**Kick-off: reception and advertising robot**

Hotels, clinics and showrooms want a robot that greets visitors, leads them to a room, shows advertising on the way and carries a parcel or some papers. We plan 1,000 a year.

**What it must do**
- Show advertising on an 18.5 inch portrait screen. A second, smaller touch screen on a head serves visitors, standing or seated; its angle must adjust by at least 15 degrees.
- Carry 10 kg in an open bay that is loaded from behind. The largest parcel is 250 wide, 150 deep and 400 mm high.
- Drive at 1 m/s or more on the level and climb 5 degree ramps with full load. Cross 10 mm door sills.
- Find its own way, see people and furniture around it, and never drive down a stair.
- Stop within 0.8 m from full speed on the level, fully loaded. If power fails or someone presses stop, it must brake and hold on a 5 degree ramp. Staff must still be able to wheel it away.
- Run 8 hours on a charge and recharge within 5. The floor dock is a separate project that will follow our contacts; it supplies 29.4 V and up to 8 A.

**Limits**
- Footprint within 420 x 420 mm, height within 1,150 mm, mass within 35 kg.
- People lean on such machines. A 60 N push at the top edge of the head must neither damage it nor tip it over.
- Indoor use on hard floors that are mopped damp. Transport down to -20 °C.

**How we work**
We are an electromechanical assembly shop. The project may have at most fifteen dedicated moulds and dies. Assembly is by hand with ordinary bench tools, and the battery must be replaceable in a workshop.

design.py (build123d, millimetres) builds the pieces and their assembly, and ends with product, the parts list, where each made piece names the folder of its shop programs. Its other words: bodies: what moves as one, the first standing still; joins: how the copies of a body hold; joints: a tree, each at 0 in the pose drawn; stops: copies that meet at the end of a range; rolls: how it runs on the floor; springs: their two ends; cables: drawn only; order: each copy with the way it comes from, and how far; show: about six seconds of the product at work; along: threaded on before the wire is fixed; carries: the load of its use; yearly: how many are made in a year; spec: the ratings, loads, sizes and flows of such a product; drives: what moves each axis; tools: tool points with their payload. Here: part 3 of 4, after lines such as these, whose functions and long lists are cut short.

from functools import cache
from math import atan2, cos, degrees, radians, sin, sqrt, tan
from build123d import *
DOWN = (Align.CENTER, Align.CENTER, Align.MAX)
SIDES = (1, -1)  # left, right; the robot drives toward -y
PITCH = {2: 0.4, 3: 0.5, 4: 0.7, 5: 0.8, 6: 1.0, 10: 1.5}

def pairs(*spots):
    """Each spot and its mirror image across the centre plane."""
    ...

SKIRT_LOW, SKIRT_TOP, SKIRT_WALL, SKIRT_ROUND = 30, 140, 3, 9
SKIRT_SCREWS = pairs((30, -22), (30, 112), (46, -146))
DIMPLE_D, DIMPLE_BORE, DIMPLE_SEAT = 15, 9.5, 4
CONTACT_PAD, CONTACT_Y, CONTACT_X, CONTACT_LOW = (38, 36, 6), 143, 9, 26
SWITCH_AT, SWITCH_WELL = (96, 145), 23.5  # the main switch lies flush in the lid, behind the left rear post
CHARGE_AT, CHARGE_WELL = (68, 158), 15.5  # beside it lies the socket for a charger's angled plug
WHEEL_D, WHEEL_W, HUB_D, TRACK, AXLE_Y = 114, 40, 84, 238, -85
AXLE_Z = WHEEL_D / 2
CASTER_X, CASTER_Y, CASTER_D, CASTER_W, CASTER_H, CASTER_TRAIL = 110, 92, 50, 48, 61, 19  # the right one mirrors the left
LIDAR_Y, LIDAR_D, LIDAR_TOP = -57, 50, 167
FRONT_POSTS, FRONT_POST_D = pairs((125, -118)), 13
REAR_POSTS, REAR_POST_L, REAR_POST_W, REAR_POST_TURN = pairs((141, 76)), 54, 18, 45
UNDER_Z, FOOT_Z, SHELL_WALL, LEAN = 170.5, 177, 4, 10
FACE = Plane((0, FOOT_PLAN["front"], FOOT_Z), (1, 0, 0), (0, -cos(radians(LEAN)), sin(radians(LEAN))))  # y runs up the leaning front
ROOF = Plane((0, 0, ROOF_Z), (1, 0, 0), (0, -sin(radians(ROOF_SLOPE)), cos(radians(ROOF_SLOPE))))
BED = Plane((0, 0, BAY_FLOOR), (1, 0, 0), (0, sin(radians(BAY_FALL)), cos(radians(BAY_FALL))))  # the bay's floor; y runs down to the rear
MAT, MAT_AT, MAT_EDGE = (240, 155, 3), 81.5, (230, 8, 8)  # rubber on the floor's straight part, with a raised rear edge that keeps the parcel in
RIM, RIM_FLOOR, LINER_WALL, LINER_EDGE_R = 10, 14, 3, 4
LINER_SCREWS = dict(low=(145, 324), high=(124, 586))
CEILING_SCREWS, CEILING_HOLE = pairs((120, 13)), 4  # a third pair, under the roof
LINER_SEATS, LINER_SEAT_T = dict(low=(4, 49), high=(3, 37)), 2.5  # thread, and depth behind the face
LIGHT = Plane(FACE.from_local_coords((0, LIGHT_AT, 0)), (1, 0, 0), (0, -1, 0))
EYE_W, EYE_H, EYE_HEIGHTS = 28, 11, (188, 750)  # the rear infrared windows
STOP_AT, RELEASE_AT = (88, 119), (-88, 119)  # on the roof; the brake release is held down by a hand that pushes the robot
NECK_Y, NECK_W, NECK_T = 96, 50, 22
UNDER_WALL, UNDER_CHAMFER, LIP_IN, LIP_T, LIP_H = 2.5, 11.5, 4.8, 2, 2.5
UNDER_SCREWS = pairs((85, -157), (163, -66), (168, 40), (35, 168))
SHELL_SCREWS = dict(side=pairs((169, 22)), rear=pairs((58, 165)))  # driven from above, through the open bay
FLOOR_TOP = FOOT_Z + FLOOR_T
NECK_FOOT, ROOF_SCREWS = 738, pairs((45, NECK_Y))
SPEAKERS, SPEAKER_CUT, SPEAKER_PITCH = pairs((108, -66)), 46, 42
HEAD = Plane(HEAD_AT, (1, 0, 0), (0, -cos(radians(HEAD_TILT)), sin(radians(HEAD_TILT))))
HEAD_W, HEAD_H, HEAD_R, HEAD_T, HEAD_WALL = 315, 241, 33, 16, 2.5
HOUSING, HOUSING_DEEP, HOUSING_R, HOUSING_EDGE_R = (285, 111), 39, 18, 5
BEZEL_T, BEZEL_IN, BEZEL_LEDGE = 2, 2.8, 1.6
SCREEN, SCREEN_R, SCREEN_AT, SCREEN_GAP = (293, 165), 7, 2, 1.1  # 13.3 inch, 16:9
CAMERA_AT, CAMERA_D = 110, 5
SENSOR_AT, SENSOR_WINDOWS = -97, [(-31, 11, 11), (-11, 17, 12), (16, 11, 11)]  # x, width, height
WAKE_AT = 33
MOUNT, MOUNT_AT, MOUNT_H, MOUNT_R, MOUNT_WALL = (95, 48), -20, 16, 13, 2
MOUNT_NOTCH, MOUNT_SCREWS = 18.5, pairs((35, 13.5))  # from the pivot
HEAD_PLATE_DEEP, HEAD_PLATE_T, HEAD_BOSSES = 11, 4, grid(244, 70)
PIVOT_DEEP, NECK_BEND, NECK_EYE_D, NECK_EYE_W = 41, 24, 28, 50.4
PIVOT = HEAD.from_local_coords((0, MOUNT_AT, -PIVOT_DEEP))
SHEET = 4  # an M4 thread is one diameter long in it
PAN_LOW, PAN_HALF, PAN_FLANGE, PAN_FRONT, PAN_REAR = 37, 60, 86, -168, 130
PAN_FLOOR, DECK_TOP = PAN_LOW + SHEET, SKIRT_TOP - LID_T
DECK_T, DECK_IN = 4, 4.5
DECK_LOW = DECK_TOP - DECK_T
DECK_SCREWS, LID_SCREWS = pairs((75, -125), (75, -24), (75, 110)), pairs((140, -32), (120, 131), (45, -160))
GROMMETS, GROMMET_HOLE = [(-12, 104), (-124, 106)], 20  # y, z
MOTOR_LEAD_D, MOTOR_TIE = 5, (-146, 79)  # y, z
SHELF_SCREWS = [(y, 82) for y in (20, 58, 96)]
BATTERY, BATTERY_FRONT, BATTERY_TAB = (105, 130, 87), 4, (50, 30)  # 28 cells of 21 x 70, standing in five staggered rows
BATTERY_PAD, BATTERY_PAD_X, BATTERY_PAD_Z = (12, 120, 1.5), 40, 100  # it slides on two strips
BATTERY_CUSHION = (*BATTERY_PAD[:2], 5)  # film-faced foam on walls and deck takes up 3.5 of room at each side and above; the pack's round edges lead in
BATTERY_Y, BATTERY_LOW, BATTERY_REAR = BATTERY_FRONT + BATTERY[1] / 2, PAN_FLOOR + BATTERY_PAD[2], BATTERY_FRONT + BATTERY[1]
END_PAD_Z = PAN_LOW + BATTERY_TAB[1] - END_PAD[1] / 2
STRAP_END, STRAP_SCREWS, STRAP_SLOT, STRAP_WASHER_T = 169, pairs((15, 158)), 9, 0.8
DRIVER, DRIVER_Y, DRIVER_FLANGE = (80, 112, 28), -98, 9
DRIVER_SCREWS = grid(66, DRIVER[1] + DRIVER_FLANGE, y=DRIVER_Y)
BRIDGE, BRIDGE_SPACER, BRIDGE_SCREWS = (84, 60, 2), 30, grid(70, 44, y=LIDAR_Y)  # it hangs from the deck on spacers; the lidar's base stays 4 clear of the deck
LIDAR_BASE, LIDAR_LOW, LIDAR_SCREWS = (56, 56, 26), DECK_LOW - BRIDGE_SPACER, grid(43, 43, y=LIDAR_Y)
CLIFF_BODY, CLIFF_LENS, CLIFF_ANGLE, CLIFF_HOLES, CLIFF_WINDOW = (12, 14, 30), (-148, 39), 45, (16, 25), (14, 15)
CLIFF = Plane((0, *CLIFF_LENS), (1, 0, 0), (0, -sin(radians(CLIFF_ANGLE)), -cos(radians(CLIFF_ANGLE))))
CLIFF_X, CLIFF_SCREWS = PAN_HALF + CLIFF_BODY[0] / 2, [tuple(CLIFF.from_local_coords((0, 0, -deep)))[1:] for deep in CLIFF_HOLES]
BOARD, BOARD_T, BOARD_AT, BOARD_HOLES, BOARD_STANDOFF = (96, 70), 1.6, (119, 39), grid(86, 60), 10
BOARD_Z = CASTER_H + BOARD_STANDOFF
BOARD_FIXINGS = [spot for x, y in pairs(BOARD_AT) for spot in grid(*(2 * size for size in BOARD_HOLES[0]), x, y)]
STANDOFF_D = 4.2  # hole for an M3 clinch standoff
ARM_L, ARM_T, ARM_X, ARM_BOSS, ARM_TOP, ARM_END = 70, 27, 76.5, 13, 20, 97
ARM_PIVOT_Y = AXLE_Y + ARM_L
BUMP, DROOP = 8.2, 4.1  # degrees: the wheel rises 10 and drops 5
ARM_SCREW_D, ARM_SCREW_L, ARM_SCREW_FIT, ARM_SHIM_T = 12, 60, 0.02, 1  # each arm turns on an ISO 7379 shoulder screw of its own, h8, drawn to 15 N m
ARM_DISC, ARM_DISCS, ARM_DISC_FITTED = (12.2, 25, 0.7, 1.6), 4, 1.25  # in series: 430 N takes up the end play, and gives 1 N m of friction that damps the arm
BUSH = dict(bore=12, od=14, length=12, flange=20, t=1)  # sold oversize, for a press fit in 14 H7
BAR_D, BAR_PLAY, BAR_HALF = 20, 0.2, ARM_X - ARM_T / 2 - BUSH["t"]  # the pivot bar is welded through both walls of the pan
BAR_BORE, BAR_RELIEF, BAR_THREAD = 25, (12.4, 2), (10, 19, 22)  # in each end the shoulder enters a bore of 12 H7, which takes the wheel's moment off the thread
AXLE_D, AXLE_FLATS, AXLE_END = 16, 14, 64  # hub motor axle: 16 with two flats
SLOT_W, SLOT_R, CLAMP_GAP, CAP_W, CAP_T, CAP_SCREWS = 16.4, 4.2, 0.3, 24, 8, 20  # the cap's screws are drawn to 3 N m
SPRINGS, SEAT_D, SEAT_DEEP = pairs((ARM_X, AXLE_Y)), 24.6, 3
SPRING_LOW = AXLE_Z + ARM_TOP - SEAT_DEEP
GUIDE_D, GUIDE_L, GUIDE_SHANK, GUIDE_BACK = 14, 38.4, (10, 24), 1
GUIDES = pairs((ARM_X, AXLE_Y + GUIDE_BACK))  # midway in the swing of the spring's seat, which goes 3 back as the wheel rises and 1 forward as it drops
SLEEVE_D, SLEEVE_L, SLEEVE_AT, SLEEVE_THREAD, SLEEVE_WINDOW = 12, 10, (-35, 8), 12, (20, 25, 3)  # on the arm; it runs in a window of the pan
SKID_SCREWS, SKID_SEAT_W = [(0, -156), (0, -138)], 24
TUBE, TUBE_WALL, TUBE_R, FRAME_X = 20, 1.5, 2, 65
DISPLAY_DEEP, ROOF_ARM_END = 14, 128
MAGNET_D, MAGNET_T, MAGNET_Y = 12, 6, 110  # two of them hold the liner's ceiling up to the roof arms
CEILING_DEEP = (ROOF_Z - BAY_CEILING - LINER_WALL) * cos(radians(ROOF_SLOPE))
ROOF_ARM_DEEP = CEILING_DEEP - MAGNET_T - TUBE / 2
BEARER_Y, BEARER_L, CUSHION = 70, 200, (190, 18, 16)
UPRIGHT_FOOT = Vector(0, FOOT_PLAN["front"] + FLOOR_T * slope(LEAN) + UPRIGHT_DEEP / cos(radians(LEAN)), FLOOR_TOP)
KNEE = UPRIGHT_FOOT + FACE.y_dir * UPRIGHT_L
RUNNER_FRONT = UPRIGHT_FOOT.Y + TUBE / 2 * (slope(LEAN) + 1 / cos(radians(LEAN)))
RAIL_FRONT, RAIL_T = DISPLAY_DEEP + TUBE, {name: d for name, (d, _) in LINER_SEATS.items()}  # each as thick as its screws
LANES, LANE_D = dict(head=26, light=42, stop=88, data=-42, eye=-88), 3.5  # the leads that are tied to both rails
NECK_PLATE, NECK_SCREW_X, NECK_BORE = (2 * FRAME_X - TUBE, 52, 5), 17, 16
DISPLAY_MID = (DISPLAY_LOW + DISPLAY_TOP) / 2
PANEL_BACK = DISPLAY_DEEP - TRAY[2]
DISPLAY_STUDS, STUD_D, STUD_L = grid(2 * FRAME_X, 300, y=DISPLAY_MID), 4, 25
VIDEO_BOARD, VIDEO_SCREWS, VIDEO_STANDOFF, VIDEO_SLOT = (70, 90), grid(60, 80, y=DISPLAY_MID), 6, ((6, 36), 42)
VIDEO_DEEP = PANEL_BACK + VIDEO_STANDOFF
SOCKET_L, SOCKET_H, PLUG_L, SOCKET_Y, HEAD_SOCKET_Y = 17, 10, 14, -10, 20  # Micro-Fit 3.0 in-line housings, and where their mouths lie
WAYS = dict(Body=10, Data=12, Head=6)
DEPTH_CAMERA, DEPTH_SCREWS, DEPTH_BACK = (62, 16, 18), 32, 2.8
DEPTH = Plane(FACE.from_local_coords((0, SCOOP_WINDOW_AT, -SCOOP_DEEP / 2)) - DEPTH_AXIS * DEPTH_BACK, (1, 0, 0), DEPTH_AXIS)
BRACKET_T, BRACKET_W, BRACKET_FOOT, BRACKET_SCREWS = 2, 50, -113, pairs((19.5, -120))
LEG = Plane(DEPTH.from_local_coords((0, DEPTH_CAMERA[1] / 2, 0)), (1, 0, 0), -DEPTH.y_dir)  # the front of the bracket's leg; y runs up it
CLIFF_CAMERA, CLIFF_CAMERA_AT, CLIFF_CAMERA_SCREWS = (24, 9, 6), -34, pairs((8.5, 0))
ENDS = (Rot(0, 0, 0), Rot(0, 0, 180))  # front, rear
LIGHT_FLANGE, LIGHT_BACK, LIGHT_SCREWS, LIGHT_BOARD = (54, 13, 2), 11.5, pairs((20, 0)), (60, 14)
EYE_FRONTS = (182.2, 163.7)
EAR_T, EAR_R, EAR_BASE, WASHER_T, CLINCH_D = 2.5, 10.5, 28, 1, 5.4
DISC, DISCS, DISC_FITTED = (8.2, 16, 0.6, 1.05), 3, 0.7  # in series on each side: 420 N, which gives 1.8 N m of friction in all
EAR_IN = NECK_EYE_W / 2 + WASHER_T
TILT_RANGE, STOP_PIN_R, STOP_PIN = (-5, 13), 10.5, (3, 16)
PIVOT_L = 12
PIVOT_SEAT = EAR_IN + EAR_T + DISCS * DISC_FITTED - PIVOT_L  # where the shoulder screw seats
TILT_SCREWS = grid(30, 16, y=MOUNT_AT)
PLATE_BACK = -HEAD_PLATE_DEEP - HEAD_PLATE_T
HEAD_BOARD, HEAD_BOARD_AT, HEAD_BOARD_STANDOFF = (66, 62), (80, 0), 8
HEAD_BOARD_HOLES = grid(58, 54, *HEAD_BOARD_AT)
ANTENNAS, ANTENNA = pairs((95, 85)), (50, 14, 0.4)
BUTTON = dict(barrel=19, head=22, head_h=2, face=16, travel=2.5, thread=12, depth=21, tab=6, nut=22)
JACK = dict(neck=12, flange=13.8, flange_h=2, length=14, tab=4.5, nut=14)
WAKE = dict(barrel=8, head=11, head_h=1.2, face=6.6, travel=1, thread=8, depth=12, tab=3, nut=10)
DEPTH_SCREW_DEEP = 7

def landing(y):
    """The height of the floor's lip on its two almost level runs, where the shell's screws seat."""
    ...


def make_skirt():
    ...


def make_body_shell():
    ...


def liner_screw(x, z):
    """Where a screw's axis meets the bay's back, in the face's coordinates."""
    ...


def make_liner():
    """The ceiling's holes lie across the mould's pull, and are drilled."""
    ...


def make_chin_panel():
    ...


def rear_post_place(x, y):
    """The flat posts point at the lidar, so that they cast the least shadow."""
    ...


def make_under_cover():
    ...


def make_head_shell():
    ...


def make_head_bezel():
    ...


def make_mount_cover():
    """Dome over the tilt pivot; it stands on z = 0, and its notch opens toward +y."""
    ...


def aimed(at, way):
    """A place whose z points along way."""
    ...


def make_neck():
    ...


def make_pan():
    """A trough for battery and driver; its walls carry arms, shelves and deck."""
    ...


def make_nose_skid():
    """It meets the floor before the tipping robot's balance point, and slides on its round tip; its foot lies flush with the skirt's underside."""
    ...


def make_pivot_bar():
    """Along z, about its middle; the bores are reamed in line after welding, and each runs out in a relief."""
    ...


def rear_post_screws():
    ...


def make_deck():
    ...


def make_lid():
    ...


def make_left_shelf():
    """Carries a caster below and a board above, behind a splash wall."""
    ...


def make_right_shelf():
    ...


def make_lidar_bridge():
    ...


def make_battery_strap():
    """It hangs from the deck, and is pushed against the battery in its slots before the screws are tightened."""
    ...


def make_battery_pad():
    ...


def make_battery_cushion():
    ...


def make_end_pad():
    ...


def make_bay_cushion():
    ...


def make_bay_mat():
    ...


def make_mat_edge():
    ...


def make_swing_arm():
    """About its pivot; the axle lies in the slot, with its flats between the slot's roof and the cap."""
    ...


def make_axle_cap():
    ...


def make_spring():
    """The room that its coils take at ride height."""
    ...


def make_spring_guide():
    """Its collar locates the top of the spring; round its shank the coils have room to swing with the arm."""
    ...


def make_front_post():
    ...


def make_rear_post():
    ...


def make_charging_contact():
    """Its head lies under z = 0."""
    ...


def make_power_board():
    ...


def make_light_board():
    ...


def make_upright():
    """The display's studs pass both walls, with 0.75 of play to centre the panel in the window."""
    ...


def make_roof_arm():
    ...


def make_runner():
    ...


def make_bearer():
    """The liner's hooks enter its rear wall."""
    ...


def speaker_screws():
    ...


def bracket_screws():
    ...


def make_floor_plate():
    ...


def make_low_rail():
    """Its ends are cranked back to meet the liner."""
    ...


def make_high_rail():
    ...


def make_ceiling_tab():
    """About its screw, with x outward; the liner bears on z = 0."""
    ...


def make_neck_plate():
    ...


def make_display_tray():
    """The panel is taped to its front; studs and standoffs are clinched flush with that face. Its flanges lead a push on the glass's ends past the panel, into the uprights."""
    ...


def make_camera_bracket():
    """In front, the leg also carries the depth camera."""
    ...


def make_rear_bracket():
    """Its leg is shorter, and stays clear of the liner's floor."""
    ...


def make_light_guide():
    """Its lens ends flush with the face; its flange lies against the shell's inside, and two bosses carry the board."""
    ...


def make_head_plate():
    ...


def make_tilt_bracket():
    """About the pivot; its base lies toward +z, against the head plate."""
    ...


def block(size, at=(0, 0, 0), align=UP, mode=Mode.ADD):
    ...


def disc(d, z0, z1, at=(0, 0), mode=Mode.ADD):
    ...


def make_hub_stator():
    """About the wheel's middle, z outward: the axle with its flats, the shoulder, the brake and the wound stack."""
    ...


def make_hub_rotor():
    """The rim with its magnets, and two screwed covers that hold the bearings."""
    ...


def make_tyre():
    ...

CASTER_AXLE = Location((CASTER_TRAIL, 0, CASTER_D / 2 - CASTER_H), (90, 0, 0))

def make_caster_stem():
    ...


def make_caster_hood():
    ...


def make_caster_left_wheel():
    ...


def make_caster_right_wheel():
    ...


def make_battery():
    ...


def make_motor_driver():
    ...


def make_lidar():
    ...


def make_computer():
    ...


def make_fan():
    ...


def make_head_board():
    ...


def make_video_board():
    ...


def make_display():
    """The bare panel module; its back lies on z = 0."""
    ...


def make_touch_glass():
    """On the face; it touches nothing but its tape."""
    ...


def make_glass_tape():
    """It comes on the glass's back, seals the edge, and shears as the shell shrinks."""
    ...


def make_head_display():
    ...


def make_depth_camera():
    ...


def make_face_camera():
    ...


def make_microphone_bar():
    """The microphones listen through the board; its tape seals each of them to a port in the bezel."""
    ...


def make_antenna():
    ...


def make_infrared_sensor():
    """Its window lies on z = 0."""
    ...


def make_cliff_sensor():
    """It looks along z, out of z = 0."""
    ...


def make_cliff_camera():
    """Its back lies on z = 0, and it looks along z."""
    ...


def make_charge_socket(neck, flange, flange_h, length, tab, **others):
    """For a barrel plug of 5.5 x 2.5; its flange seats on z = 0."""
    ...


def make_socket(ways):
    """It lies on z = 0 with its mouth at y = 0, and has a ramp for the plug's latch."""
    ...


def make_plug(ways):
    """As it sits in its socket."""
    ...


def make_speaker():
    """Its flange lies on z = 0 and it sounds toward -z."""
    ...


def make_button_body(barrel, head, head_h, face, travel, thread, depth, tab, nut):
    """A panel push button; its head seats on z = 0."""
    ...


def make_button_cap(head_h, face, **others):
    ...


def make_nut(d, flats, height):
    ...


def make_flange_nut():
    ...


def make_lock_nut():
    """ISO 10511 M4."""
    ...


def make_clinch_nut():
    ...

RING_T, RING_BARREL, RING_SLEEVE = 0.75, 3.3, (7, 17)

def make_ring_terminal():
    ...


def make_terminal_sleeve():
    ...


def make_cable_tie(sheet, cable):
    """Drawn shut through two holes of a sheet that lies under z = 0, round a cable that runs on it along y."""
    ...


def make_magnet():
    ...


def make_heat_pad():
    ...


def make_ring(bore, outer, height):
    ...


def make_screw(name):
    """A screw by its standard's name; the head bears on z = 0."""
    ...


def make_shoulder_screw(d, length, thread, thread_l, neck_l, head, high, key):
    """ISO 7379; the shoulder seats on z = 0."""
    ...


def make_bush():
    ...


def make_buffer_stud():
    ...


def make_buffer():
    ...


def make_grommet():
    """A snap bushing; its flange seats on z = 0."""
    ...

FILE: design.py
def make_disc_spring(bore, outer, t, free):
    """DIN 2093, unloaded: in its stack it is pressed 0.35 flatter."""
    with BuildPart() as spring:
        with BuildSketch(Plane.XZ):
            Polygon((outer / 2, 0), (outer / 2, t), (bore / 2, free), (bore / 2, free - t), align=None)
        revolve(axis=Axis.Z)
    return spring.part


def make_stud():
    """A flush-head clinch stud; z = 0 is the sheet's far face."""
    with BuildPart() as stud:
        disc(STUD_D, 0, STUD_L)
        chamfer(stud.edges().sort_by(Axis.Z)[-1], 0.45)
    return stud.part


def make_stop_pin():
    """ISO 8752 slotted spring pin, as it sits in its hole."""
    d, length = STOP_PIN
    with BuildPart() as pin:
        disc(d, -length, 0)
        chamfer(pin.edges().filter_by(GeomType.CIRCLE), 0.6, 0.3)
        disc(d - 1.2, -length, 0, mode=Mode.SUBTRACT)
        block((0.36, d, length), (0, -d / 2, 0), DOWN, Mode.SUBTRACT)
    return pin.part


# ======== Places

def up(spots, z):
    """Places for screws whose heads look up."""
    return [Pos(x, y, z) for x, y in spots]


def down(spots, z):
    return [Pos(x, y, z) * Rot(180, 0, 0) for x, y in spots]


def outward(x, *spots):
    """On both sides, with z away from the centre plane and x up."""
    return [Plane((side * x, y, z), (0, 0, 1), (side, 0, 0)).location for y, z in spots for side in SIDES]


def on(plane, places):
    return [plane.location * place for place in places]


def along(start, way):
    """The frame's tubes, left and right."""
    return [Plane(Vector(start) + (side * FRAME_X, 0, 0), way, (1, 0, 0)).location for side in SIDES]


def stack(count, fitted, free, flipped=1):
    """Disc springs in series; every second one is turned over, from the one that flipped names."""
    return [Pos(0, 0, k * fitted + (k % 2 == flipped) * free) * Rot((k % 2 == flipped) * 180, 0, 0) for k in range(count)]


ARM_PIVOTS = up(pairs((ARM_X, ARM_PIVOT_Y)), AXLE_Z)
ARM_AXIS, ARM_OUT = (ARM_PIVOT_Y, AXLE_Z), ARM_X + ARM_T / 2 + BUSH["t"]
WHEELS = outward(TRACK / 2, (AXLE_Y, AXLE_Z))
CAP_LOW = AXLE_Z - AXLE_FLATS / 2 - CAP_T
CASTERS = [Pos(x, y, CASTER_H) * Rot(0, 0, -90) for x, y in pairs((CASTER_X, CASTER_Y))]
BATTERY_STRIPS = pairs((BATTERY_PAD_X, BATTERY_Y))
BATTERY_CUSHIONS = [*outward(PAN_HALF - SHEET - BATTERY_CUSHION[2], (BATTERY_Y, BATTERY_PAD_Z)), *down(BATTERY_STRIPS, DECK_LOW)]
END_PADS = [Plane((0, BATTERY_Y + side * BATTERY[1] / 2, END_PAD_Z), (1, 0, 0), (0, side, 0)).location for side in SIDES]
SLEEVES = (ARM_PIVOT_Y + SLEEVE_AT[0], AXLE_Z + SLEEVE_AT[1])
CONTACTS = [Pos(x, y, CONTACT_LOW) * Rot(0, 0, 0 if x > 0 else 180) for x, y in pairs((CONTACT_X, CONTACT_Y))]
TERMINAL_LOW = SKIRT_WALL + 2 * 3.2  # on two jammed nuts, so that no plastic lies in the joint that carries the current
POST_FIXINGS = FRONT_POSTS + rear_post_screws()
LINER_FIXINGS = {name: pairs(tuple(liner_screw(*spot))[:2]) for name, spot in LINER_SCREWS.items()}
RAILS = {name: FACE.location * Pos(0, spots[0][1], -RAIL_FRONT) for name, spots in LINER_FIXINGS.items()}
SOCKETS = dict(Body=Pos(FRAME_X, SOCKET_Y, FLOOR_TOP + TUBE), Data=Pos(-FRAME_X, SOCKET_Y, FLOOR_TOP + TUBE),
               Head=Plane(ROOF.from_local_coords((FRAME_X - TUBE / 2, HEAD_SOCKET_Y, -ROOF_ARM_DEEP)), ROOF.z_dir, (-1, 0, 0)).location)
LIGHT_DEEP = LIGHT_BACK + BOARD_T
NECK_PLATE_LOW = NECK_FOOT - NECK_PLATE[2]
EYES = [Plane((0, y, z), (1, 0, 0), (0, 1, 0)).location for y, z in zip(EYE_FRONTS, EYE_HEIGHTS)]
STOP_BUTTON, BRAKE_RELEASE = [ROOF.location * Pos(*at) for at in (STOP_AT, RELEASE_AT)]
MAIN_SWITCH, CHARGE_SOCKET = up([SWITCH_AT, CHARGE_AT], DECK_TOP)
CLIFF_CAMERAS = [end * LEG.location * Pos(0, CLIFF_CAMERA_AT) for end in ENDS]
WAKE_BUTTON = HEAD.location * Pos(0, WAKE_AT, -HOUSING_DEEP) * Rot(180, 0, 0)
HEAD_BOARD_DEEP = HEAD_PLATE_DEEP + HEAD_BOARD_STANDOFF
HOUSING_FLOOR = HEAD_WALL - HOUSING_DEEP
STOP_PIN_AT = PIVOT + HEAD.z_dir * STOP_PIN_R
NUT_H = 3


if __name__ == "__main__":
    screw = make_screw
    swing_arm, bush, axle_cap, spring, guide = make_swing_arm(), make_bush(), make_axle_cap(), make_spring(), make_spring_guide()
    stator, rotor, tyre = make_hub_stator(), make_hub_rotor(), make_tyre()
    stem, hood = make_caster_stem(), make_caster_hood()
    front_post, rear_post, upright, roof_arm, runner = make_front_post(), make_rear_post(), make_upright(), make_roof_arm(), make_runner()
    button, button_cap, button_nut = make_button_body(**BUTTON), make_button_cap(**BUTTON), make_nut(BUTTON["barrel"], BUTTON["nut"], NUT_H)
    tilt_screw, arm_screw = make_shoulder_screw(8, PIVOT_L, 6, 11, 2.6, 13, 5.5, 4), make_shoulder_screw(ARM_SCREW_D - ARM_SCREW_FIT, ARM_SCREW_L, 10, 16, 3, 18, 8, 6)
    assembly = Compound(children=[
        Pos() * make_pan(),  # Pan-1
        aimed((0, *ARM_AXIS), (1, 0, 0)) * make_pivot_bar(),  # Pivot bar-1
        *[place * make_grommet() for place in outward(PAN_HALF, *GROMMETS)],  # Grommet
        *[CLIFF.location * Pos(side * CLIFF_X, 0) * make_cliff_sensor() for side in SIDES],  # Cliff sensor
        *[place * screw("ISO7045 M3x16") for place in outward(PAN_HALF + CLIFF_BODY[0], *CLIFF_SCREWS)],  # Cliff screw
        *[place * swing_arm for place in ARM_PIVOTS],  # Swing arm
        *[pivot * place * bush for pivot in ARM_PIVOTS for place in outward(ARM_T / 2, (0, 0))],  # Arm bush
        *[place * make_ring(ARM_SCREW_D + 0.1, 18, ARM_SHIM_T) for place in outward(ARM_OUT, ARM_AXIS)],  # Arm shim
        *[place * layer * make_disc_spring(*ARM_DISC) for layer in stack(ARM_DISCS, ARM_DISC_FITTED, ARM_DISC[3], 0) for place in outward(ARM_OUT + ARM_SHIM_T, ARM_AXIS)],  # Arm disc
        *[place * arm_screw for place in outward(BAR_HALF - BAR_BORE, ARM_AXIS)],  # Arm screw
        *[place * stator for place in WHEELS],  # Hub stator
        *[place * rotor for place in WHEELS],  # Hub rotor
        *[place * tyre for place in WHEELS],  # Tyre
        *[place * axle_cap for place in up(SPRINGS, CAP_LOW)],  # Axle cap
        *[place * screw("ISO4762 M6x35") for place in up([(x, y + k * CAP_SCREWS) for x, y in SPRINGS for k in SIDES], AXLE_Z + ARM_TOP)],  # Cap screw
        *[place * spring for place in up(SPRINGS, SPRING_LOW)],  # Spring
        *[place * guide for place in up(GUIDES, DECK_LOW - GUIDE_L)],  # Spring guide
        *[place * screw("ISO7380 M5x12") for place in up(GUIDES, DECK_TOP)],  # Guide screw
        *[place * make_buffer_stud() for place in up(GUIDES, DECK_LOW - GUIDE_L)],  # Buffer stud
        *[place * make_buffer() for place in up(GUIDES, DECK_LOW - GUIDE_L)],  # Buffer
        *[place * make_ring(6.4, SLEEVE_D, SLEEVE_L) for place in outward(ARM_X - ARM_T / 2 - SLEEVE_L, SLEEVES)],  # Droop sleeve
        *[place * Rot(180, 0, 0) * screw("ISO4762 M6x20") for place in outward(ARM_X - ARM_T / 2 - SLEEVE_L, SLEEVES)],  # Droop screw
        *[place * Rot(180, 0, 90) * make_cable_tie(SHEET, MOTOR_LEAD_D) for place in outward(PAN_HALF - SHEET, MOTOR_TIE)],  # Motor tie
        Pos() * make_left_shelf(),  # Left shelf-1
        Pos() * make_right_shelf(),  # Right shelf-1
        *[place * screw("ISO7380 M4x8") for place in outward(PAN_HALF + SHEET, *SHELF_SCREWS)],  # Shelf screw
        *[place * stem for place in CASTERS],  # Caster stem
        *[place * hood for place in CASTERS],  # Caster hood
        *[place * make_caster_left_wheel() for place in CASTERS],  # Caster left wheel
        *[place * make_caster_right_wheel() for place in CASTERS],  # Caster right wheel
        *[place * Pos(0, 0, SHEET) * make_flange_nut() for place in CASTERS],  # Caster nut
        *[place * make_ring(3, STANDOFF_D, BOARD_STANDOFF) for place in up(BOARD_FIXINGS, CASTER_H)],  # Shelf standoff
        Pos(*BOARD_AT, BOARD_Z) * make_power_board(),  # Power board-1
        Pos(-BOARD_AT[0], BOARD_AT[1], BOARD_Z) * make_computer(),  # Computer-1
        Pos(-BOARD_AT[0], BOARD_AT[1], BOARD_Z + BOARD_T + 14) * make_fan(),  # Computer fan-1
        *[place * screw("ISO7380 M3x6") for place in up(BOARD_FIXINGS, BOARD_Z + BOARD_T)],  # Board screw
        Pos(0, DRIVER_Y, PAN_FLOOR) * make_motor_driver(),  # Motor driver-1
        *[place * screw("ISO7380 M4x6") for place in up(DRIVER_SCREWS, PAN_FLOOR + 2)],  # Driver screw
        Pos(0, 0, LIDAR_LOW - BRIDGE[2]) * make_lidar_bridge(),  # Lidar bridge-1
        *[place * make_ring(3.2, 6, BRIDGE_SPACER) for place in up(BRIDGE_SCREWS, LIDAR_LOW)],  # Bridge spacer
        *[place * screw("ISO7045 M3x35") for place in down(BRIDGE_SCREWS, LIDAR_LOW - BRIDGE[2])],  # Bridge screw
        Pos(0, LIDAR_Y, LIDAR_LOW) * make_lidar(),  # Lidar-1
        *[place * screw("ISO7045 M3x6") for place in down(LIDAR_SCREWS, LIDAR_LOW - BRIDGE[2])],  # Lidar screw
        Pos(0, BATTERY_Y, BATTERY_LOW) * make_battery(),  # Battery-1
        *[place * make_battery_pad() for place in down(BATTERY_STRIPS, BATTERY_LOW)],  # Battery pad
        *[place * make_battery_cushion() for place in BATTERY_CUSHIONS],  # Battery cushion
        *[place * make_end_pad() for place in END_PADS],  # End pad
        Pos() * make_battery_strap(),  # Battery strap-1
        *[place * make_ring(4.3, 9, STRAP_WASHER_T) for place in down(STRAP_SCREWS, DECK_LOW - SHEET)],  # Strap washer
        *[place * screw("ISO7380 M4x8") for place in down(STRAP_SCREWS, DECK_LOW - SHEET - STRAP_WASHER_T)],  # Strap screw
        Pos(0, 0, DECK_LOW) * make_deck(),  # Deck-1
        *[place * screw("ISO7380 M4x8") for place in up(DECK_SCREWS, DECK_TOP)],  # Deck screw
        Pos(0, 0, DECK_TOP) * make_lid(),  # Lid-1
        *[place * screw("ISO10642 M3x6") for place in up(LID_SCREWS, SKIRT_TOP)],  # Lid screw
        Pos() * make_skirt(),  # Skirt-1
        *[place * screw("ISO7380 M4x8") for place in down(SKIRT_SCREWS, PAN_LOW - DIMPLE_SEAT)],  # Skirt screw
        Pos() * make_nose_skid(),  # Nose skid-1
        *[place * screw("ISO7380 M3x10") for place in down(SKID_SCREWS, SKIRT_LOW)],  # Skid screw
        *[place * make_charging_contact() for place in CONTACTS],  # Charging contact
        *[place * Pos(0, 0, z) * make_nut(4, 7, 3.2) for z in (SKIRT_WALL, SKIRT_WALL + 3.2) for place in CONTACTS],  # Contact nut
        *[place * Pos(0, 0, TERMINAL_LOW) * make_ring_terminal() for place in CONTACTS],  # Ring terminal
        *[place * Pos(0, 0, TERMINAL_LOW) * make_terminal_sleeve() for place in CONTACTS],  # Terminal sleeve
        *[place * Pos(0, 0, TERMINAL_LOW + RING_T) * make_lock_nut() for place in CONTACTS],  # Terminal nut
        MAIN_SWITCH * button,  # Main switch-1
        MAIN_SWITCH * button_cap,  # Main switch cap-1
        MAIN_SWITCH * Pos(0, 0, -DECK_T - NUT_H) * button_nut,  # Button nut-1
        BRAKE_RELEASE * button,  # Brake release-1
        BRAKE_RELEASE * button_cap,  # Brake release cap-1
        BRAKE_RELEASE * Pos(0, 0, -SHELL_WALL - NUT_H) * button_nut,  # Button nut-2
        CHARGE_SOCKET * make_charge_socket(**JACK),  # Charge socket-1
        CHARGE_SOCKET * Pos(0, 0, -DECK_T - NUT_H) * make_nut(JACK["neck"], JACK["nut"], NUT_H),  # Socket nut-1
        *[place * front_post for place in up(FRONT_POSTS, DECK_TOP)],  # Front post
        *[Pos(0, 0, DECK_TOP) * rear_post_place(*at) * rear_post for at in REAR_POSTS],  # Rear post
        *[place * screw("ISO7380 M6x16") for place in down(POST_FIXINGS, DECK_LOW)],  # Post foot screw
        *[place * screw("ISO7380 M6x16") for place in up(POST_FIXINGS, FLOOR_TOP)],  # Post top screw
        Pos(0, 0, FOOT_Z) * make_floor_plate(),  # Floor plate-1
        *[place * upright for place in along(UPRIGHT_FOOT, FACE.y_dir)],  # Upright
        *[place * roof_arm for place in along(KNEE, ROOF.y_dir)],  # Roof arm
        *[place * runner for place in along((0, RUNNER_FRONT, FLOOR_TOP + TUBE / 2), (0, 1, 0))],  # Runner
        Pos(-BEARER_L / 2, BEARER_Y, FLOOR_TOP + TUBE / 2) * make_bearer(),  # Bearer-1
        Pos(0, BEARER_Y, FLOOR_TOP + TUBE) * make_bay_cushion(),  # Bay cushion-1
        RAILS["low"] * Pos(0, 0, -RAIL_T["low"]) * make_low_rail(),  # Low rail-1
        RAILS["high"] * Pos(0, 0, -RAIL_T["high"]) * make_high_rail(),  # High rail-1
        *[RAILS["low"] * Pos(x, 0) * make_cable_tie(RAIL_T["low"], LANE_D) for x in LANES.values()],  # Low tie
        *[RAILS["high"] * Pos(x, 0) * make_cable_tie(RAIL_T["high"], LANE_D) for x in LANES.values()],  # High tie
        *[place * Rot(0, 0, turn) * make_ceiling_tab() for place, turn in zip(on(ROOF, up(CEILING_SCREWS, -CEILING_DEEP)), (0, 180))],  # Ceiling tab
        Pos(0, NECK_Y, NECK_PLATE_LOW) * make_neck_plate(),  # Neck plate-1
        SOCKETS["Body"] * make_socket(WAYS["Body"]),  # Body socket-1
        SOCKETS["Body"] * make_plug(WAYS["Body"]),  # Body plug-1
        SOCKETS["Data"] * make_socket(WAYS["Data"]),  # Data socket-1
        SOCKETS["Data"] * make_plug(WAYS["Data"]),  # Data plug-1
        SOCKETS["Head"] * make_socket(WAYS["Head"]),  # Head socket-1
        SOCKETS["Head"] * make_plug(WAYS["Head"]),  # Head plug-1
        *[place * make_speaker() for place in up(SPEAKERS, FLOOR_TOP)],  # Speaker
        *[place * screw("ISO7045 M3x6") for place in up(speaker_screws(), FLOOR_TOP + 2)],  # Speaker screw
        Pos() * make_camera_bracket(),  # Camera bracket-1

        ENDS[1] * make_rear_bracket(),  # Rear bracket-1
        *[place * screw("ISO7380 M3x6") for place in up(bracket_screws(), FLOOR_TOP + BRACKET_T)],  # Bracket screw
        *[place * make_cliff_camera() for place in CLIFF_CAMERAS],  # Cliff camera
        *[camera * place * screw("ISO7045 M2x5") for camera in CLIFF_CAMERAS for place in down(CLIFF_CAMERA_SCREWS, -BRACKET_T)],  # Cliff camera screw
        DEPTH.location * make_depth_camera(),  # Depth camera-1
        *[DEPTH.location * aimed((x, DEPTH_CAMERA[1] / 2 + BRACKET_T, -DEPTH_SCREW_DEEP), (0, 1, 0)) * screw("ISO7045 M3x6") for x, in pairs((DEPTH_SCREWS / 2,))],  # Camera screw
        Pos() * make_body_shell(),  # Body shell-1
        *[Pos(x, y, landing(y)) * screw("ISO7045 M3x30") for x, y in SHELL_SCREWS["side"]],  # Shell screw
        *[Pos(x, y, landing(y)) * screw("ISO7045 M3x25") for x, y in SHELL_SCREWS["rear"]],  # Rear shell screw
        *[place * screw("TAPPING 3.5x16") for place in down(ROOF_SCREWS, NECK_PLATE_LOW)],  # Roof screw
        Pos() * make_under_cover(),  # Under cover-1
        *[place * screw("ISO7380 M3x6") for place in down(UNDER_SCREWS, FOOT_Z - UNDER_WALL)],  # Under screw
        FACE.location * make_chin_panel(),  # Chin panel-1
        FACE.location * make_touch_glass(),  # Touch glass-1
        FACE.location * make_glass_tape(),  # Glass tape-1
        FACE.location * Pos(0, DISPLAY_MID, -PANEL_BACK) * make_display(),  # Display-1
        FACE.location * Pos(0, 0, -DISPLAY_DEEP) * make_display_tray(),  # Display tray-1
        *[place * make_stud() for place in on(FACE, down(DISPLAY_STUDS, -PANEL_BACK))],  # Display stud
        *[place * make_nut(4, 7, 3.2) for place in on(FACE, down(DISPLAY_STUDS, -DISPLAY_DEEP - TUBE))],  # Display nut
        *[place * make_ring(3, STANDOFF_D, VIDEO_STANDOFF) for place in on(FACE, down(VIDEO_SCREWS, -PANEL_BACK))],  # Video standoff
        FACE.location * Location((0, DISPLAY_MID, -VIDEO_DEEP), (180, 0, 0)) * make_video_board(),  # Video board-1
        *[place * screw("ISO7045 M3x6") for place in on(FACE, down(VIDEO_SCREWS, -VIDEO_DEEP - BOARD_T))],  # Video screw
        LIGHT.location * make_light_guide(),  # Light guide-1
        LIGHT.location * Pos(0, 0, -LIGHT_DEEP) * make_light_board(),  # Light board-1
        *[place * screw("TAPPING 2.2x6.5") for place in on(LIGHT, down(LIGHT_SCREWS, -LIGHT_DEEP))],  # Light screw
        *[place * make_infrared_sensor() for place in EYES],  # Infrared sensor
        STOP_BUTTON * button,  # Stop button-1
        STOP_BUTTON * button_cap,  # Stop button cap-1
        STOP_BUTTON * Pos(0, 0, -SHELL_WALL - NUT_H) * button_nut,  # Button nut-3
        Pos() * make_liner(),  # Liner-1
        BED.location * Pos(0, MAT_AT) * make_bay_mat(),  # Bay mat-1
        BED.location * Pos(0, MAT_AT + (MAT[1] - MAT_EDGE[1]) / 2, MAT[2]) * make_mat_edge(),  # Mat edge-1
        *[place * make_magnet() for place in on(ROOF, up(pairs((FRAME_X, MAGNET_Y)), -CEILING_DEEP))],  # Liner magnet
        *[place * screw("ISO7380 M4x8") for place in on(FACE, down(LINER_FIXINGS["low"], -LINER_SEATS["low"][1] - LINER_SEAT_T))],  # Low liner screw
        *[place * screw("ISO7045 M3x6") for place in on(FACE, down(LINER_FIXINGS["high"], -LINER_SEATS["high"][1] - LINER_SEAT_T))],  # High liner screw
        *[place * screw("ISO7380 M3x6") for place in on(ROOF, down(CEILING_SCREWS, -CEILING_DEEP - LINER_WALL))],  # Ceiling screw
        Pos() * make_neck(),  # Neck-1
        *[place * screw("ISO4762 M5x16") for place in down(pairs((NECK_SCREW_X, NECK_Y)), NECK_PLATE_LOW)],  # Neck screw
        *[place * make_stop_pin() for place in outward(EAR_IN + EAR_T, (STOP_PIN_AT.Y, STOP_PIN_AT.Z))],  # Stop pin
        *[place * make_ring(8.4, 16, WASHER_T) for place in outward(NECK_EYE_W / 2, (PIVOT.Y, PIVOT.Z))],  # Friction washer
        *[place * layer * make_disc_spring(*DISC) for layer in stack(DISCS, DISC_FITTED, DISC[3]) for place in outward(EAR_IN + EAR_T, (PIVOT.Y, PIVOT.Z))],  # Disc spring
        *[place * tilt_screw for place in outward(PIVOT_SEAT, (PIVOT.Y, PIVOT.Z))],  # Tilt screw
        HEAD.location * Pos(0, MOUNT_AT, -PIVOT_DEEP) * make_tilt_bracket(),  # Tilt bracket-1
        HEAD.location * Pos(0, 0, PLATE_BACK) * make_head_plate(),  # Head plate-1
        *[place * make_clinch_nut() for place in on(HEAD, down(TILT_SCREWS, PLATE_BACK - EAR_T))],  # Tilt bracket nut
        *[place * screw("ISO7380 M4x10") for place in on(HEAD, up(TILT_SCREWS, -HEAD_PLATE_DEEP))],  # Tilt bracket screw
        *[place * make_ring(3, STANDOFF_D, HEAD_BOARD_STANDOFF) for place in on(HEAD, down(HEAD_BOARD_HOLES, -HEAD_PLATE_DEEP))],  # Head standoff
        HEAD.location * Location((*HEAD_BOARD_AT, PLATE_BACK), (180, 0, 0)) * make_heat_pad(),  # Heat pad-1
        HEAD.location * Location((*HEAD_BOARD_AT, -HEAD_BOARD_DEEP), (180, 0, 0)) * make_head_board(),  # Head board-1
        *[place * screw("ISO7045 M3x6") for place in on(HEAD, down(HEAD_BOARD_HOLES, -HEAD_BOARD_DEEP - BOARD_T))],  # Head board screw
        HEAD.location * make_head_shell(),  # Head shell-1
        *[place * screw("TAPPING 2.9x13") for place in on(HEAD, up(HEAD_BOSSES, -HEAD_PLATE_DEEP))],  # Head plate screw
        HEAD.location * Location((0, MOUNT_AT, -HOUSING_DEEP), (180, 0, 0)) * make_mount_cover(),  # Mount cover-1
        *[place * screw("TAPPING 2.2x9.5") for place in on(HEAD, up([(x, MOUNT_AT + y) for x, y in MOUNT_SCREWS], HOUSING_FLOOR))],  # Mount screw
        WAKE_BUTTON * make_button_body(**WAKE),  # Wake button-1
        WAKE_BUTTON * make_button_cap(**WAKE),  # Wake button cap-1
        WAKE_BUTTON * Pos(0, 0, -HEAD_WALL - NUT_H) * make_nut(WAKE["barrel"], WAKE["nut"], NUT_H),  # Wake nut-1
        *[place * make_antenna() for place in on(HEAD, up(ANTENNAS, HEAD_WALL - HEAD_T))],  # Antenna
        HEAD.location * Pos(0, 0, -BEZEL_T) * make_head_bezel(),  # Head bezel-1
        HEAD.location * Pos(0, SCREEN_AT, -BEZEL_T) * make_head_display(),  # Head display-1
        HEAD.location * Pos(0, SENSOR_AT, -BEZEL_T) * make_face_camera(),  # Face camera-1
        HEAD.location * Pos(0, CAMERA_AT, -BEZEL_T) * make_microphone_bar(),  # Microphone bar-1
    ])


# ======== Product

def copies(name, count, first=1):
    return [f"{name}-{k}" for k in range(first, first + count)]


def xyz(point):
    return [round(value, 3) for value in Vector(point)]


def made(name, material, finish):
    return {name: {"folder": name.lower().replace(" ", "_"), "material": material, "finish": finish}}


def standard(name, *uses):
    return {use: {"bought": name} for use in uses}


def unit(name, **parts):
    """A bought unit; each part is (material, finish, grams, threads...)."""
    return {part.replace("_", " "): {"bought": name, "material": material, "finish": finish, "grams": grams, **({"threads": threads} if threads else {})}
            for part, (material, finish, grams, *threads) in parts.items()}


def thread(male, d, start, end, pitch=None):
    return {"male": male, "d": d, "pitch": pitch or PITCH[d], "from": xyz(start), "to": xyz(end)}


def tappings(d, spots, z0, z1):
    return [thread(False, d, (x, y, z0), (x, y, z1)) for x, y in spots]


def put(*names, way=(0, 0, 1), travel=40):
    return {"put": [copy for name in names for copy in ([name] if isinstance(name, str) else name)], "from": xyz(way), "travel": travel}


def both_sides(name, count=2, travel=40):
    """Copies that alternate left and right, each put in from its own side."""
    return [put(copies(name, count)[k::2], way=(side, 0, 0), travel=travel) for k, side in enumerate(SIDES)]


def tied(*names):
    return {"put": list(names), "in_place": "tied"}


def group(name, *steps):
    return {"group": name, "steps": list(steps)}


DARK, BLACK, WHITE, SATIN = "#3a3a3c plastic", "#1c1c1e plastic", "#f2f2f2 plastic", "#b4b6b9 paint"
POWDER, DARK_POWDER = "black paint", "#3a3a3c paint"
STEEL, ALLOY = "mild steel S235", "aluminium 6061-T6"
BELOW, BEHIND, AHEAD = (0, 0, -1), (0, 1, 0), (0, -1, 0)
NAMES = ("left", "right")
BARREL = thread(True, BUTTON["barrel"], (0, 0, 0), (0, 0, -BUTTON["thread"]), 1)

PIECES = {
    **made("Skirt", "ABS", DARK), **made("Lid", "ABS", DARK), **made("Under cover", "ABS", DARK), **made("Body shell", "ABS", DARK),
    **made("Liner", "ABS", WHITE), **made("Chin panel", "PC-ABS", "#303032 plastic"), **made("Light guide", "PC", "#19e6e0 plastic"),
    **made("Head shell", "PC-ABS", DARK), **made("Head bezel", "acrylic", "#2a2a2c plastic"), **made("Mount cover", "PC-ABS", SATIN),
    **made("Neck", "aluminium A356", SATIN), **made("Tilt bracket", STEEL, "zinc steel"), **made("Head plate", "aluminium 5052-H32", "aluminium"),
    **made("Pan", STEEL, POWDER), **made("Deck", STEEL, POWDER), **made("Left shelf", STEEL, "zinc steel"), **made("Right shelf", STEEL, "zinc steel"),
    **made("Lidar bridge", STEEL, "zinc steel"), **made("Battery strap", STEEL, "zinc steel"), **made("Axle cap", "structural steel S355", "zinc steel"),
    **made("Pivot bar", "structural steel S355", POWDER), **made("Swing arm", ALLOY, "aluminium"), **made("Spring guide", ALLOY, "aluminium"),
    **made("Spring", "spring steel", "zinc steel"), **made("Charging contact", "brass C360", "nickel"),
    **made("Front post", "free-cutting steel 11SMnPb30", DARK_POWDER), **made("Rear post", "aluminium 6063-T6", DARK_POWDER),
    **made("Floor plate", STEEL, POWDER), **made("Upright", STEEL, POWDER), **made("Roof arm", STEEL, POWDER), **made("Runner", STEEL, POWDER),
    **made("Bearer", STEEL, POWDER), **made("Low rail", STEEL, POWDER), **made("High rail", STEEL, POWDER), **made("Neck plate", STEEL, POWDER),
    **made("Ceiling tab", STEEL, POWDER), **made("Camera bracket", STEEL, "zinc steel"), **made("Rear bracket", STEEL, "zinc steel"), **made("Battery pad", "PET", WHITE), **made("End pad", "foam", "black rubber"),
    **made("Battery cushion", "foam", "black rubber"), **made("Bay cushion", "foam", "black rubber"), **made("Bay mat", "rubber", "black rubber"), **made("Mat edge", "rubber", "black rubber"), **made("Display tray", "aluminium 5052-H32", "aluminium"),
    **made("Nose skid", "acetal (POM)", BLACK), **made("Power board", "FR4", "green plastic"), **made("Light board", "FR4", "green plastic"),
    **unit("brushless hub motor 4.5 inch, 24 V 60 W, 3 N m, with spring-applied brake 1.5 N m 24 V 4 W, Hall sensors, 1024-line encoder, two sealed bearings and solid tyre",
           Hub_stator=("steel", "steel", 780), Hub_rotor=("steel", "#303032 paint", 720), Tyre=("rubber", "#2c2c2e rubber", 215)),
    **unit("twin-wheel castor 50 with a short hood, M10 x 15, 40 kg", Caster_stem=("steel", "zinc steel", 23.3, thread(True, 10, (0, 0, 0), (0, 0, 15))),
           Caster_hood=("PA6", DARK, 27.6), Caster_left_wheel=("PA6", "#2c2c2e plastic", 17.3), Caster_right_wheel=("PA6", "#2c2c2e plastic", 17.3)),
    **unit("lithium-ion battery pack 25.2 V 20 Ah, 30 A, with protection board, thermistor, fuel gauge on CAN, XT30 lead and pull loop", Battery=("PVC", "#2358a8 plastic", 2400)),
    **unit("two-channel servo driver for hub motors, 20 to 48 V, 2 x 10 A peak in the phases, CAN, with watchdog, stop input, two brake outputs and a braking limit that can be set", Motor_driver=("aluminium", "black paint", 330)),
    **unit("navigation computer 12 V 12 W, six-core ARM, with IMU, CAN, USB, Ethernet, heat sink and fan", Computer=("FR4", "green plastic", 130), Computer_fan=("PBT", BLACK, 15)),
    **unit("360 degree lidar 5 V 2 W, 25 m", Lidar=("PC", BLACK, 150, *tappings(3, [(x, y - LIDAR_Y) for x, y in LIDAR_SCREWS], 0, 7))),
    **unit("narrow-border LCD module 18.5 inch, 1920 x 1080, LVDS, 426 x 248 x 6, 18 W", Display=("glass", "#0d2144 plastic", 950)),
    **unit("capacitive touch glass for 18.5 inch, toughened, 438 x 240 x 3, USB on a flat tail, with 0.5 of acrylic foam tape round its edge",
           Touch_glass=("glass", "#0d2144 plastic", 800), Glass_tape=("foam", "black rubber", 2.5)),
    **unit("display driver board 18 to 36 V, USB-C to LVDS, with USB hub and 2 x 5 W amplifier", Video_board=("FR4", "green plastic", 55)),
    **unit("depth camera 5 V 2 W, USB", Depth_camera=("aluminium", BLACK, 40, *[
        thread(False, 3, (x, DEPTH_CAMERA[1] / 2, -DEPTH_SCREW_DEEP), (x, DEPTH_CAMERA[1] / 2 - 5, -DEPTH_SCREW_DEEP)) for x, in pairs((DEPTH_SCREWS / 2,))])),
    **unit("infrared docking and distance sensor 5 V 0.3 W", Infrared_sensor=("PC", "#0c0c0e plastic", 7)),
    **unit("infrared time-of-flight cliff sensor 5 V 0.2 W, 20 to 600 mm, 100 Hz", Cliff_sensor=("PC", BLACK, 6)),
    **unit("time-of-flight depth sensor 5 V 0.5 W, 100 x 30 degrees in 48 x 16 zones, to 2.5 m, 30 Hz, RS-485", Cliff_camera=("PC", BLACK, 2.5, *tappings(2, CLIFF_CAMERA_SCREWS, 0, 4))),
    **{f"{name} {part}": {"bought": f"Micro-Fit 3.0 in-line {part}, {ways}-way, keyed and latched, 5 A", "material": "PA6", "finish": BLACK, "grams": ways / 4}
       for name, ways in WAYS.items() for part in ("socket", "plug")},
    **unit("loudspeaker 52 mm, 4 ohm 5 W", Speaker=("steel", "blackened steel", 95)),
    **unit("touch display 13.3 inch, 1920 x 1080, 5 W", Head_display=("glass", "#26272b plastic", 480)),
    **unit("Android computer 12 V 8 W, with USB, panel output, Wi-Fi, 4G, USB-C video, and Ethernet on a 1.25 mm plug", Head_board=("FR4", "green plastic", 60)),
    **unit("structured-light face camera 5 V 1.5 W, USB", Face_camera=("PC", BLACK, 30)),
    **unit("four-microphone bar with 2 megapixel camera, 5 V 1 W, USB", Microphone_bar=("FR4", BLACK, 8)),
    **unit("self-adhesive foil antenna, 0.7 to 6 GHz", Antenna=("PET", BLACK, 1)),
    **unit("latching stop button 19 mm, red, two break contacts, 36 V 3 A", Stop_button=("aluminium", "#58585a paint", 14, BARREL), Stop_button_cap=("PC", "#d8303a plastic", 1.5)),
    **unit("latching push switch 19 mm, 36 V 10 A", Main_switch=("aluminium", "#58585a paint", 14, BARREL), Main_switch_cap=("PC", BLACK, 1.5)),
    **unit("push button 19 mm, not latching, two changeover contacts, 36 V 3 A", Brake_release=("aluminium", "#58585a paint", 14, BARREL), Brake_release_cap=("PC", BLACK, 1.5)),
    **unit("DC barrel socket, panel 5.5 x 2.5, M12, 36 V 5 A", Charge_socket=("PA6", BLACK, 2.6, thread(True, JACK["neck"], (0, 0, 0), (0, 0, -JACK["length"]), 1))),
    **unit("push button 8 mm, 24 V 1 A", Wake_button=("aluminium", "black paint", 2.5, thread(True, WAKE["barrel"], (0, 0, 0), (0, 0, -WAKE["thread"]), 0.75)),
           Wake_button_cap=("PC", BLACK, 0.2)),
    **unit("panel nut M19 x 1, 22 across flats", Button_nut=("brass", "nickel", 3.3, thread(False, BUTTON["barrel"], (0, 0, 0), (0, 0, NUT_H), 1))),
    **unit("panel nut M12 x 1, 14 across flats", Socket_nut=("brass", "nickel", 1.4, thread(False, JACK["neck"], (0, 0, 0), (0, 0, NUT_H), 1))),
    **unit("panel nut M8 x 0.75, 10 across flats", Wake_nut=("brass", "nickel", 0.9, thread(False, WAKE["barrel"], (0, 0, 0), (0, 0, NUT_H), 0.75))),
    **unit("flanged plain bush 12 x 14 x 12, flange 20, plastic", Arm_bush=("acetal (POM)", "#55565a plastic", 0.94)),
    **unit("shim ring 12 x 18 x 1, steel, DIN 988", Arm_shim=("steel", "steel", 1.11)),
    **unit("shoulder screw 12 x 60, M10, ISO 7379, 12.9", Arm_screw=("steel", "blackened steel", 75.7, thread(True, 10, (0, 0, -3), (0, 0, -16)))),
    **unit("aluminium round spacer M3 x 30, plain, outside 6", Bridge_spacer=("aluminium", "aluminium", 1.64)),
    **unit("serrated flange nut M10, class 8, zinc plated, DIN 6923", Caster_nut=("steel", "zinc steel", 13.03, thread(False, 10, (0, 0, 0), (0, 0, 10)))),
    **unit("crimp ring terminal M4, red, 0.5-1.5 mm2", Ring_terminal=("copper", "tin", 0.56), Terminal_sleeve=("PVC", "red plastic", 0.08)),
    **unit("self-adhesive thermal gap pad 40 x 36 x 5, 3 W/mK", Heat_pad=("silicone", "#8fa3b8 rubber", 20)),
    **unit("shoulder screw 8 x 12, M6, ISO 7379, 12.9", Tilt_screw=("steel", "blackened steel", 11.9, thread(True, 6, (0, 0, -2.6), (0, 0, -11)))),
    **unit("plastic washer M8, 8.4 x 16 x 1, thin, nylon", Friction_washer=("PA6", WHITE, 0.166)),
    **unit("round spacer M6 x 10, bore 6.4, outside 12, nylon", Droop_sleeve=("PA6", WHITE, 0.923)),
    **unit("rubber stop buffer 10 x 10 with one stud M4 x 10, 70 Shore A", Buffer_stud=("steel", "zinc steel", 1.33, thread(True, 4, (0, 0, 0), (0, 0, 10))), Buffer=("rubber", "black rubber", 0.85)),
    **unit("nylon snap bushing for a 20 mm hole, 4 mm panel", Grommet=("PA6", BLACK, 0.8)),
    "Stop pin": {"bought": "slotted spring pin ISO 8752 3 x 16, heavy duty, 6.32 kN", "material": "spring steel", "finish": "blackened steel", "grams": 0.528, "flexible": True},
    "Disc spring": {"bought": "disc spring DIN 2093 B, 16 x 8.2 x 0.6, 410 N", "material": "spring steel", "finish": "blackened steel", "grams": 0.7, "flexible": True},
    "Arm disc": {"bought": "disc spring DIN 2093 C, 25 x 12.2 x 0.7, 600 N", "material": "spring steel", "finish": "blackened steel", "grams": 2.05, "flexible": True},
    **{name: {"bought": "cable tie 2.5 x 100, nylon, 80 N", "material": "PA6", "finish": WHITE, "grams": 0.3, "flexible": True} for name in ("Motor tie", "Low tie", "High tie")},
    # Every metric screw has a locking patch on its thread.
    **standard("ISO7380 M6x16", "Post foot screw", "Post top screw"), **standard("ISO7380 M5x12", "Guide screw"), **standard("ISO7380 M4x10", "Tilt bracket screw"),
    **standard("ISO7380 M4x8", "Shelf screw", "Strap screw", "Skirt screw", "Deck screw", "Low liner screw"),
    **standard("ISO7380 M4x6", "Driver screw"), **standard("ISO7380 M3x6", "Board screw", "Bracket screw", "Under screw", "Ceiling screw"), **standard("ISO7380 M3x10", "Skid screw"),
    **standard("ISO7045 M3x6", "Speaker screw", "Camera screw", "Video screw", "Head board screw", "High liner screw", "Lidar screw"),
    **standard("ISO7045 M3x16", "Cliff screw"), **standard("ISO7045 M3x25", "Rear shell screw"), **standard("ISO7045 M3x30", "Shell screw"),
    **standard("ISO7045 M3x35", "Bridge screw"), **standard("ISO10642 M3x6", "Lid screw"), **standard("ISO7045 M2x5", "Cliff camera screw"),
    **standard("ISO4762 M6x35", "Cap screw"), **standard("ISO4762 M6x20", "Droop screw"), **standard("ISO4762 M5x16", "Neck screw"),
    **standard("TAPPING 3.5x16", "Roof screw"), **standard("TAPPING 2.9x13", "Head plate screw"),
    **standard("TAPPING 2.2x6.5", "Light screw"), **standard("TAPPING 2.2x9.5", "Mount screw"), **standard("ISO7089 M4", "Strap washer"),
    **standard("ISO4032 M4", "Contact nut", "Display nut"), **standard("ISO10511 M4", "Terminal nut"), **standard("CLINCH M4", "Tilt bracket nut"), **standard("MAGNET 12x6", "Liner magnet"),
    **standard("STANDOFF M3x10", "Shelf standoff"), **standard("STANDOFF M3x8", "Head standoff"), **standard("STANDOFF M3x6", "Video standoff"), **standard("STUD M4x25", "Display stud"),
}

# The empty robot would lift its casters at 2.6 N m a wheel. So the driver's braking is limited to BRAKING, as much as the spring brakes give:
# 1.8 m/s2 on the level and 0.9 down 5 degrees when empty, 1.3 and 0.5 when loaded. Starts are ramped at 0.5 m/s2, on slopes at 0.3; the peak torque serves only to climb a sill.
# Down a ramp the robot keeps to 0.75 m/s, and it takes each sill with a run-up, at 0.5.
# At rest on the level the wheels are held with 0.5 N m each, so that a push rolls the robot before it tips; a hit shows in the motors' current and the IMU, and stops the drives.
# Pushed harder, or with its brakes closed, it leans onto the nose skid or the skirt's heel, and drops back on its wheels when let go.
BRAKING = 1.5
BODIES = {"chassis": ["Pan-1"]}
JOINTS, JOINS, STOPS, COILS, DRIVES, ROLLING, DRIVE_STEPS = [], [], [], [], [], [], []
for k, (name, side) in enumerate(zip(NAMES, SIDES), 1):
    arm, wheel, swivel = f"{name} arm", f"{name} wheel", f"{name} caster"
    motor = [f"Hub stator-{k}", f"Hub rotor-{k}", f"Tyre-{k}"]
    bushes, cap_screws = copies("Arm bush", 2, 2 * k - 1), copies("Cap screw", 2, 2 * k - 1)
    BODIES[arm] = [f"Swing arm-{k}", f"Axle cap-{k}", f"Droop sleeve-{k}", f"Droop screw-{k}", motor[0], *bushes, *cap_screws]
    BODIES[wheel], BODIES[swivel] = motor[1:], [f"Caster hood-{k}"]
    JOINS += [[bush, f"Swing arm-{k}", "press"] for bush in bushes] + [[f"Motor tie-{k}", "Pan-1", "tie"], [f"Liner magnet-{k}", f"Roof arm-{k}", "magnet"]]
    JOINTS += [{"name": arm, "type": "hinge", "on": "chassis", "moves": arm, "at": xyz(ARM_PIVOTS[k - 1].position), "axis": [1, 0, 0], "range": [-BUMP, DROOP]},  # it droops only where the floor falls away
               {"name": wheel, "type": "hinge", "on": arm, "moves": wheel, "at": xyz(WHEELS[k - 1].position), "axis": [1, 0, 0]},
               {"name": swivel, "type": "hinge", "on": "chassis", "moves": swivel, "at": xyz(CASTERS[k - 1].position), "axis": [0, 0, 1]}]
    STOPS += [{"joint": arm, "at": -BUMP, "between": [f"Swing arm-{k}", f"Buffer-{k}"]}, {"joint": arm, "at": DROOP, "between": [f"Droop sleeve-{k}", "Pan-1"]}]
    COILS += [{"copy": f"Spring-{k}", "from": [arm, [*SPRINGS[k - 1], SPRING_LOW]], "to": ["chassis", [*SPRINGS[k - 1], DECK_LOW]]}]
    DRIVES += [{"joint": wheel, "by": motor[:2], "rated": 3, "peak": 8, "speed": 1200, "brake": True, "braking": BRAKING}]
    ROLLING += [[wheel, motor[2]]]
    for twin in NAMES:
        roller = f"{swivel} {twin} wheel"
        BODIES[roller] = [f"Caster {twin} wheel-{k}"]
        JOINTS += [{"name": roller, "type": "hinge", "on": swivel, "moves": roller, "at": xyz((CASTERS[k - 1] * CASTER_AXLE).position), "axis": [1, 0, 0]}]
        ROLLING += [[roller, *BODIES[roller]]]
    outside, inside = (side, 0, 0), (-side, 0, 0)
    DRIVE_STEPS += [group(f"{name} drive", put(f"Swing arm-{k}"), put(bushes[0], way=(1, 0, 0)), put(bushes[1], way=(-1, 0, 0)),
                          group(f"{name} pivot", put(f"Arm screw-{k}"), *[put(copy, way=inside, travel=60) for copy in (*copies("Arm disc", 2 * ARM_DISCS)[k - 1::2][::-1], f"Arm shim-{k}")]),
                          put(f"@{name} pivot", way=outside, travel=60), put(motor, way=outside),
                          put(f"Axle cap-{k}", way=BELOW), put(cap_screws), put(f"Droop sleeve-{k}", way=inside), put(f"Droop screw-{k}", way=inside)),
                    put(f"@{name} drive", way=outside, travel=90), tied(f"Motor tie-{k}")]

BODIES["head"] = ["Tilt bracket-1", "Head plate-1", "Head board-1", "Head shell-1", "Mount cover-1", "Wake button-1", "Wake nut-1", "Head bezel-1", "Head display-1",
                  "Face camera-1", "Microphone bar-1", "Heat pad-1", *copies("Antenna", 2), *copies("Mount screw", 2),
                  *[copy for name in ("Tilt bracket nut", "Tilt bracket screw", "Head standoff", "Head board screw", "Head plate screw") for copy in copies(name, 4)]]
JOINTS += [{"name": "head tilt", "type": "hinge", "on": "chassis", "moves": "head", "at": xyz(PIVOT), "axis": [1, 0, 0], "range": list(TILT_RANGE),
            "holds_by": ["Friction washer-1", "Tilt bracket-1"]}]
STOPS += [{"joint": "head tilt", "at": angle, "between": ["Tilt bracket-1", "Stop pin-1"]} for angle in TILT_RANGE]
for name, base, place, travel in (("Stop button", "chassis", STOP_BUTTON, BUTTON["travel"]), ("Main switch", "chassis", MAIN_SWITCH, BUTTON["travel"]),
                                  ("Brake release", "chassis", BRAKE_RELEASE, BUTTON["travel"]), ("Wake button", "head", WAKE_BUTTON, WAKE["travel"])):
    BODIES[name.lower()] = [f"{name} cap-1"]
    JOINTS += [{"name": name.lower(), "type": "slide", "on": base, "moves": name.lower(), "at": xyz(place.position), "axis": xyz(-Plane(place).z_dir), "range": [0, travel]}]

JOINS += [[copy, f"{'Left' if k < 4 else 'Right'} shelf-1", "press"] for k, copy in enumerate(copies("Shelf standoff", 8))]
JOINS += [[copy, "Head plate-1", "press"] for copy in copies("Head standoff", 4)] + [[copy, "Neck-1", "press"] for copy in copies("Stop pin", 2)]
JOINS += [[copy, "Tilt bracket-1", "press"] for copy in copies("Tilt bracket nut", 4)]
JOINS += [[copy, "Display tray-1", "press"] for copy in copies("Display stud", 4) + copies("Video standoff", 4)]
JOINS += [[copy, "Pan-1", "snap"] for copy in copies("Grommet", 4)] + [[f"{name} plug-1", f"{name} socket-1", "snap"] for name in WAYS]
JOINS += [[copy, f"{rail} rail-1", "tie"] for rail in ("Low", "High") for copy in copies(f"{rail} tie", len(LANES))]
# The pivot bar is MIG welded to the inside of both walls, with fillets of 3.
JOINS += [["Pivot bar-1", "Pan-1", "weld"]]
# The frame is MIG welded in a jig, with fillets of 1.5.
JOINS += [[a.format(k), b.format(k), "weld"] for k in (1, 2) for a, b in (
    ("Upright-{}", "Floor plate-1"), ("Runner-{}", "Floor plate-1"), ("Runner-{}", "Upright-{}"), ("Runner-{}", "Bearer-1"), ("Roof arm-{}", "Upright-{}"),
    ("Neck plate-1", "Roof arm-{}"), ("Low rail-1", "Upright-{}"), ("High rail-1", "Upright-{}"), ("Ceiling tab-{}", "Roof arm-{}"))] + [["Bearer-1", "Floor plate-1", "weld"]]
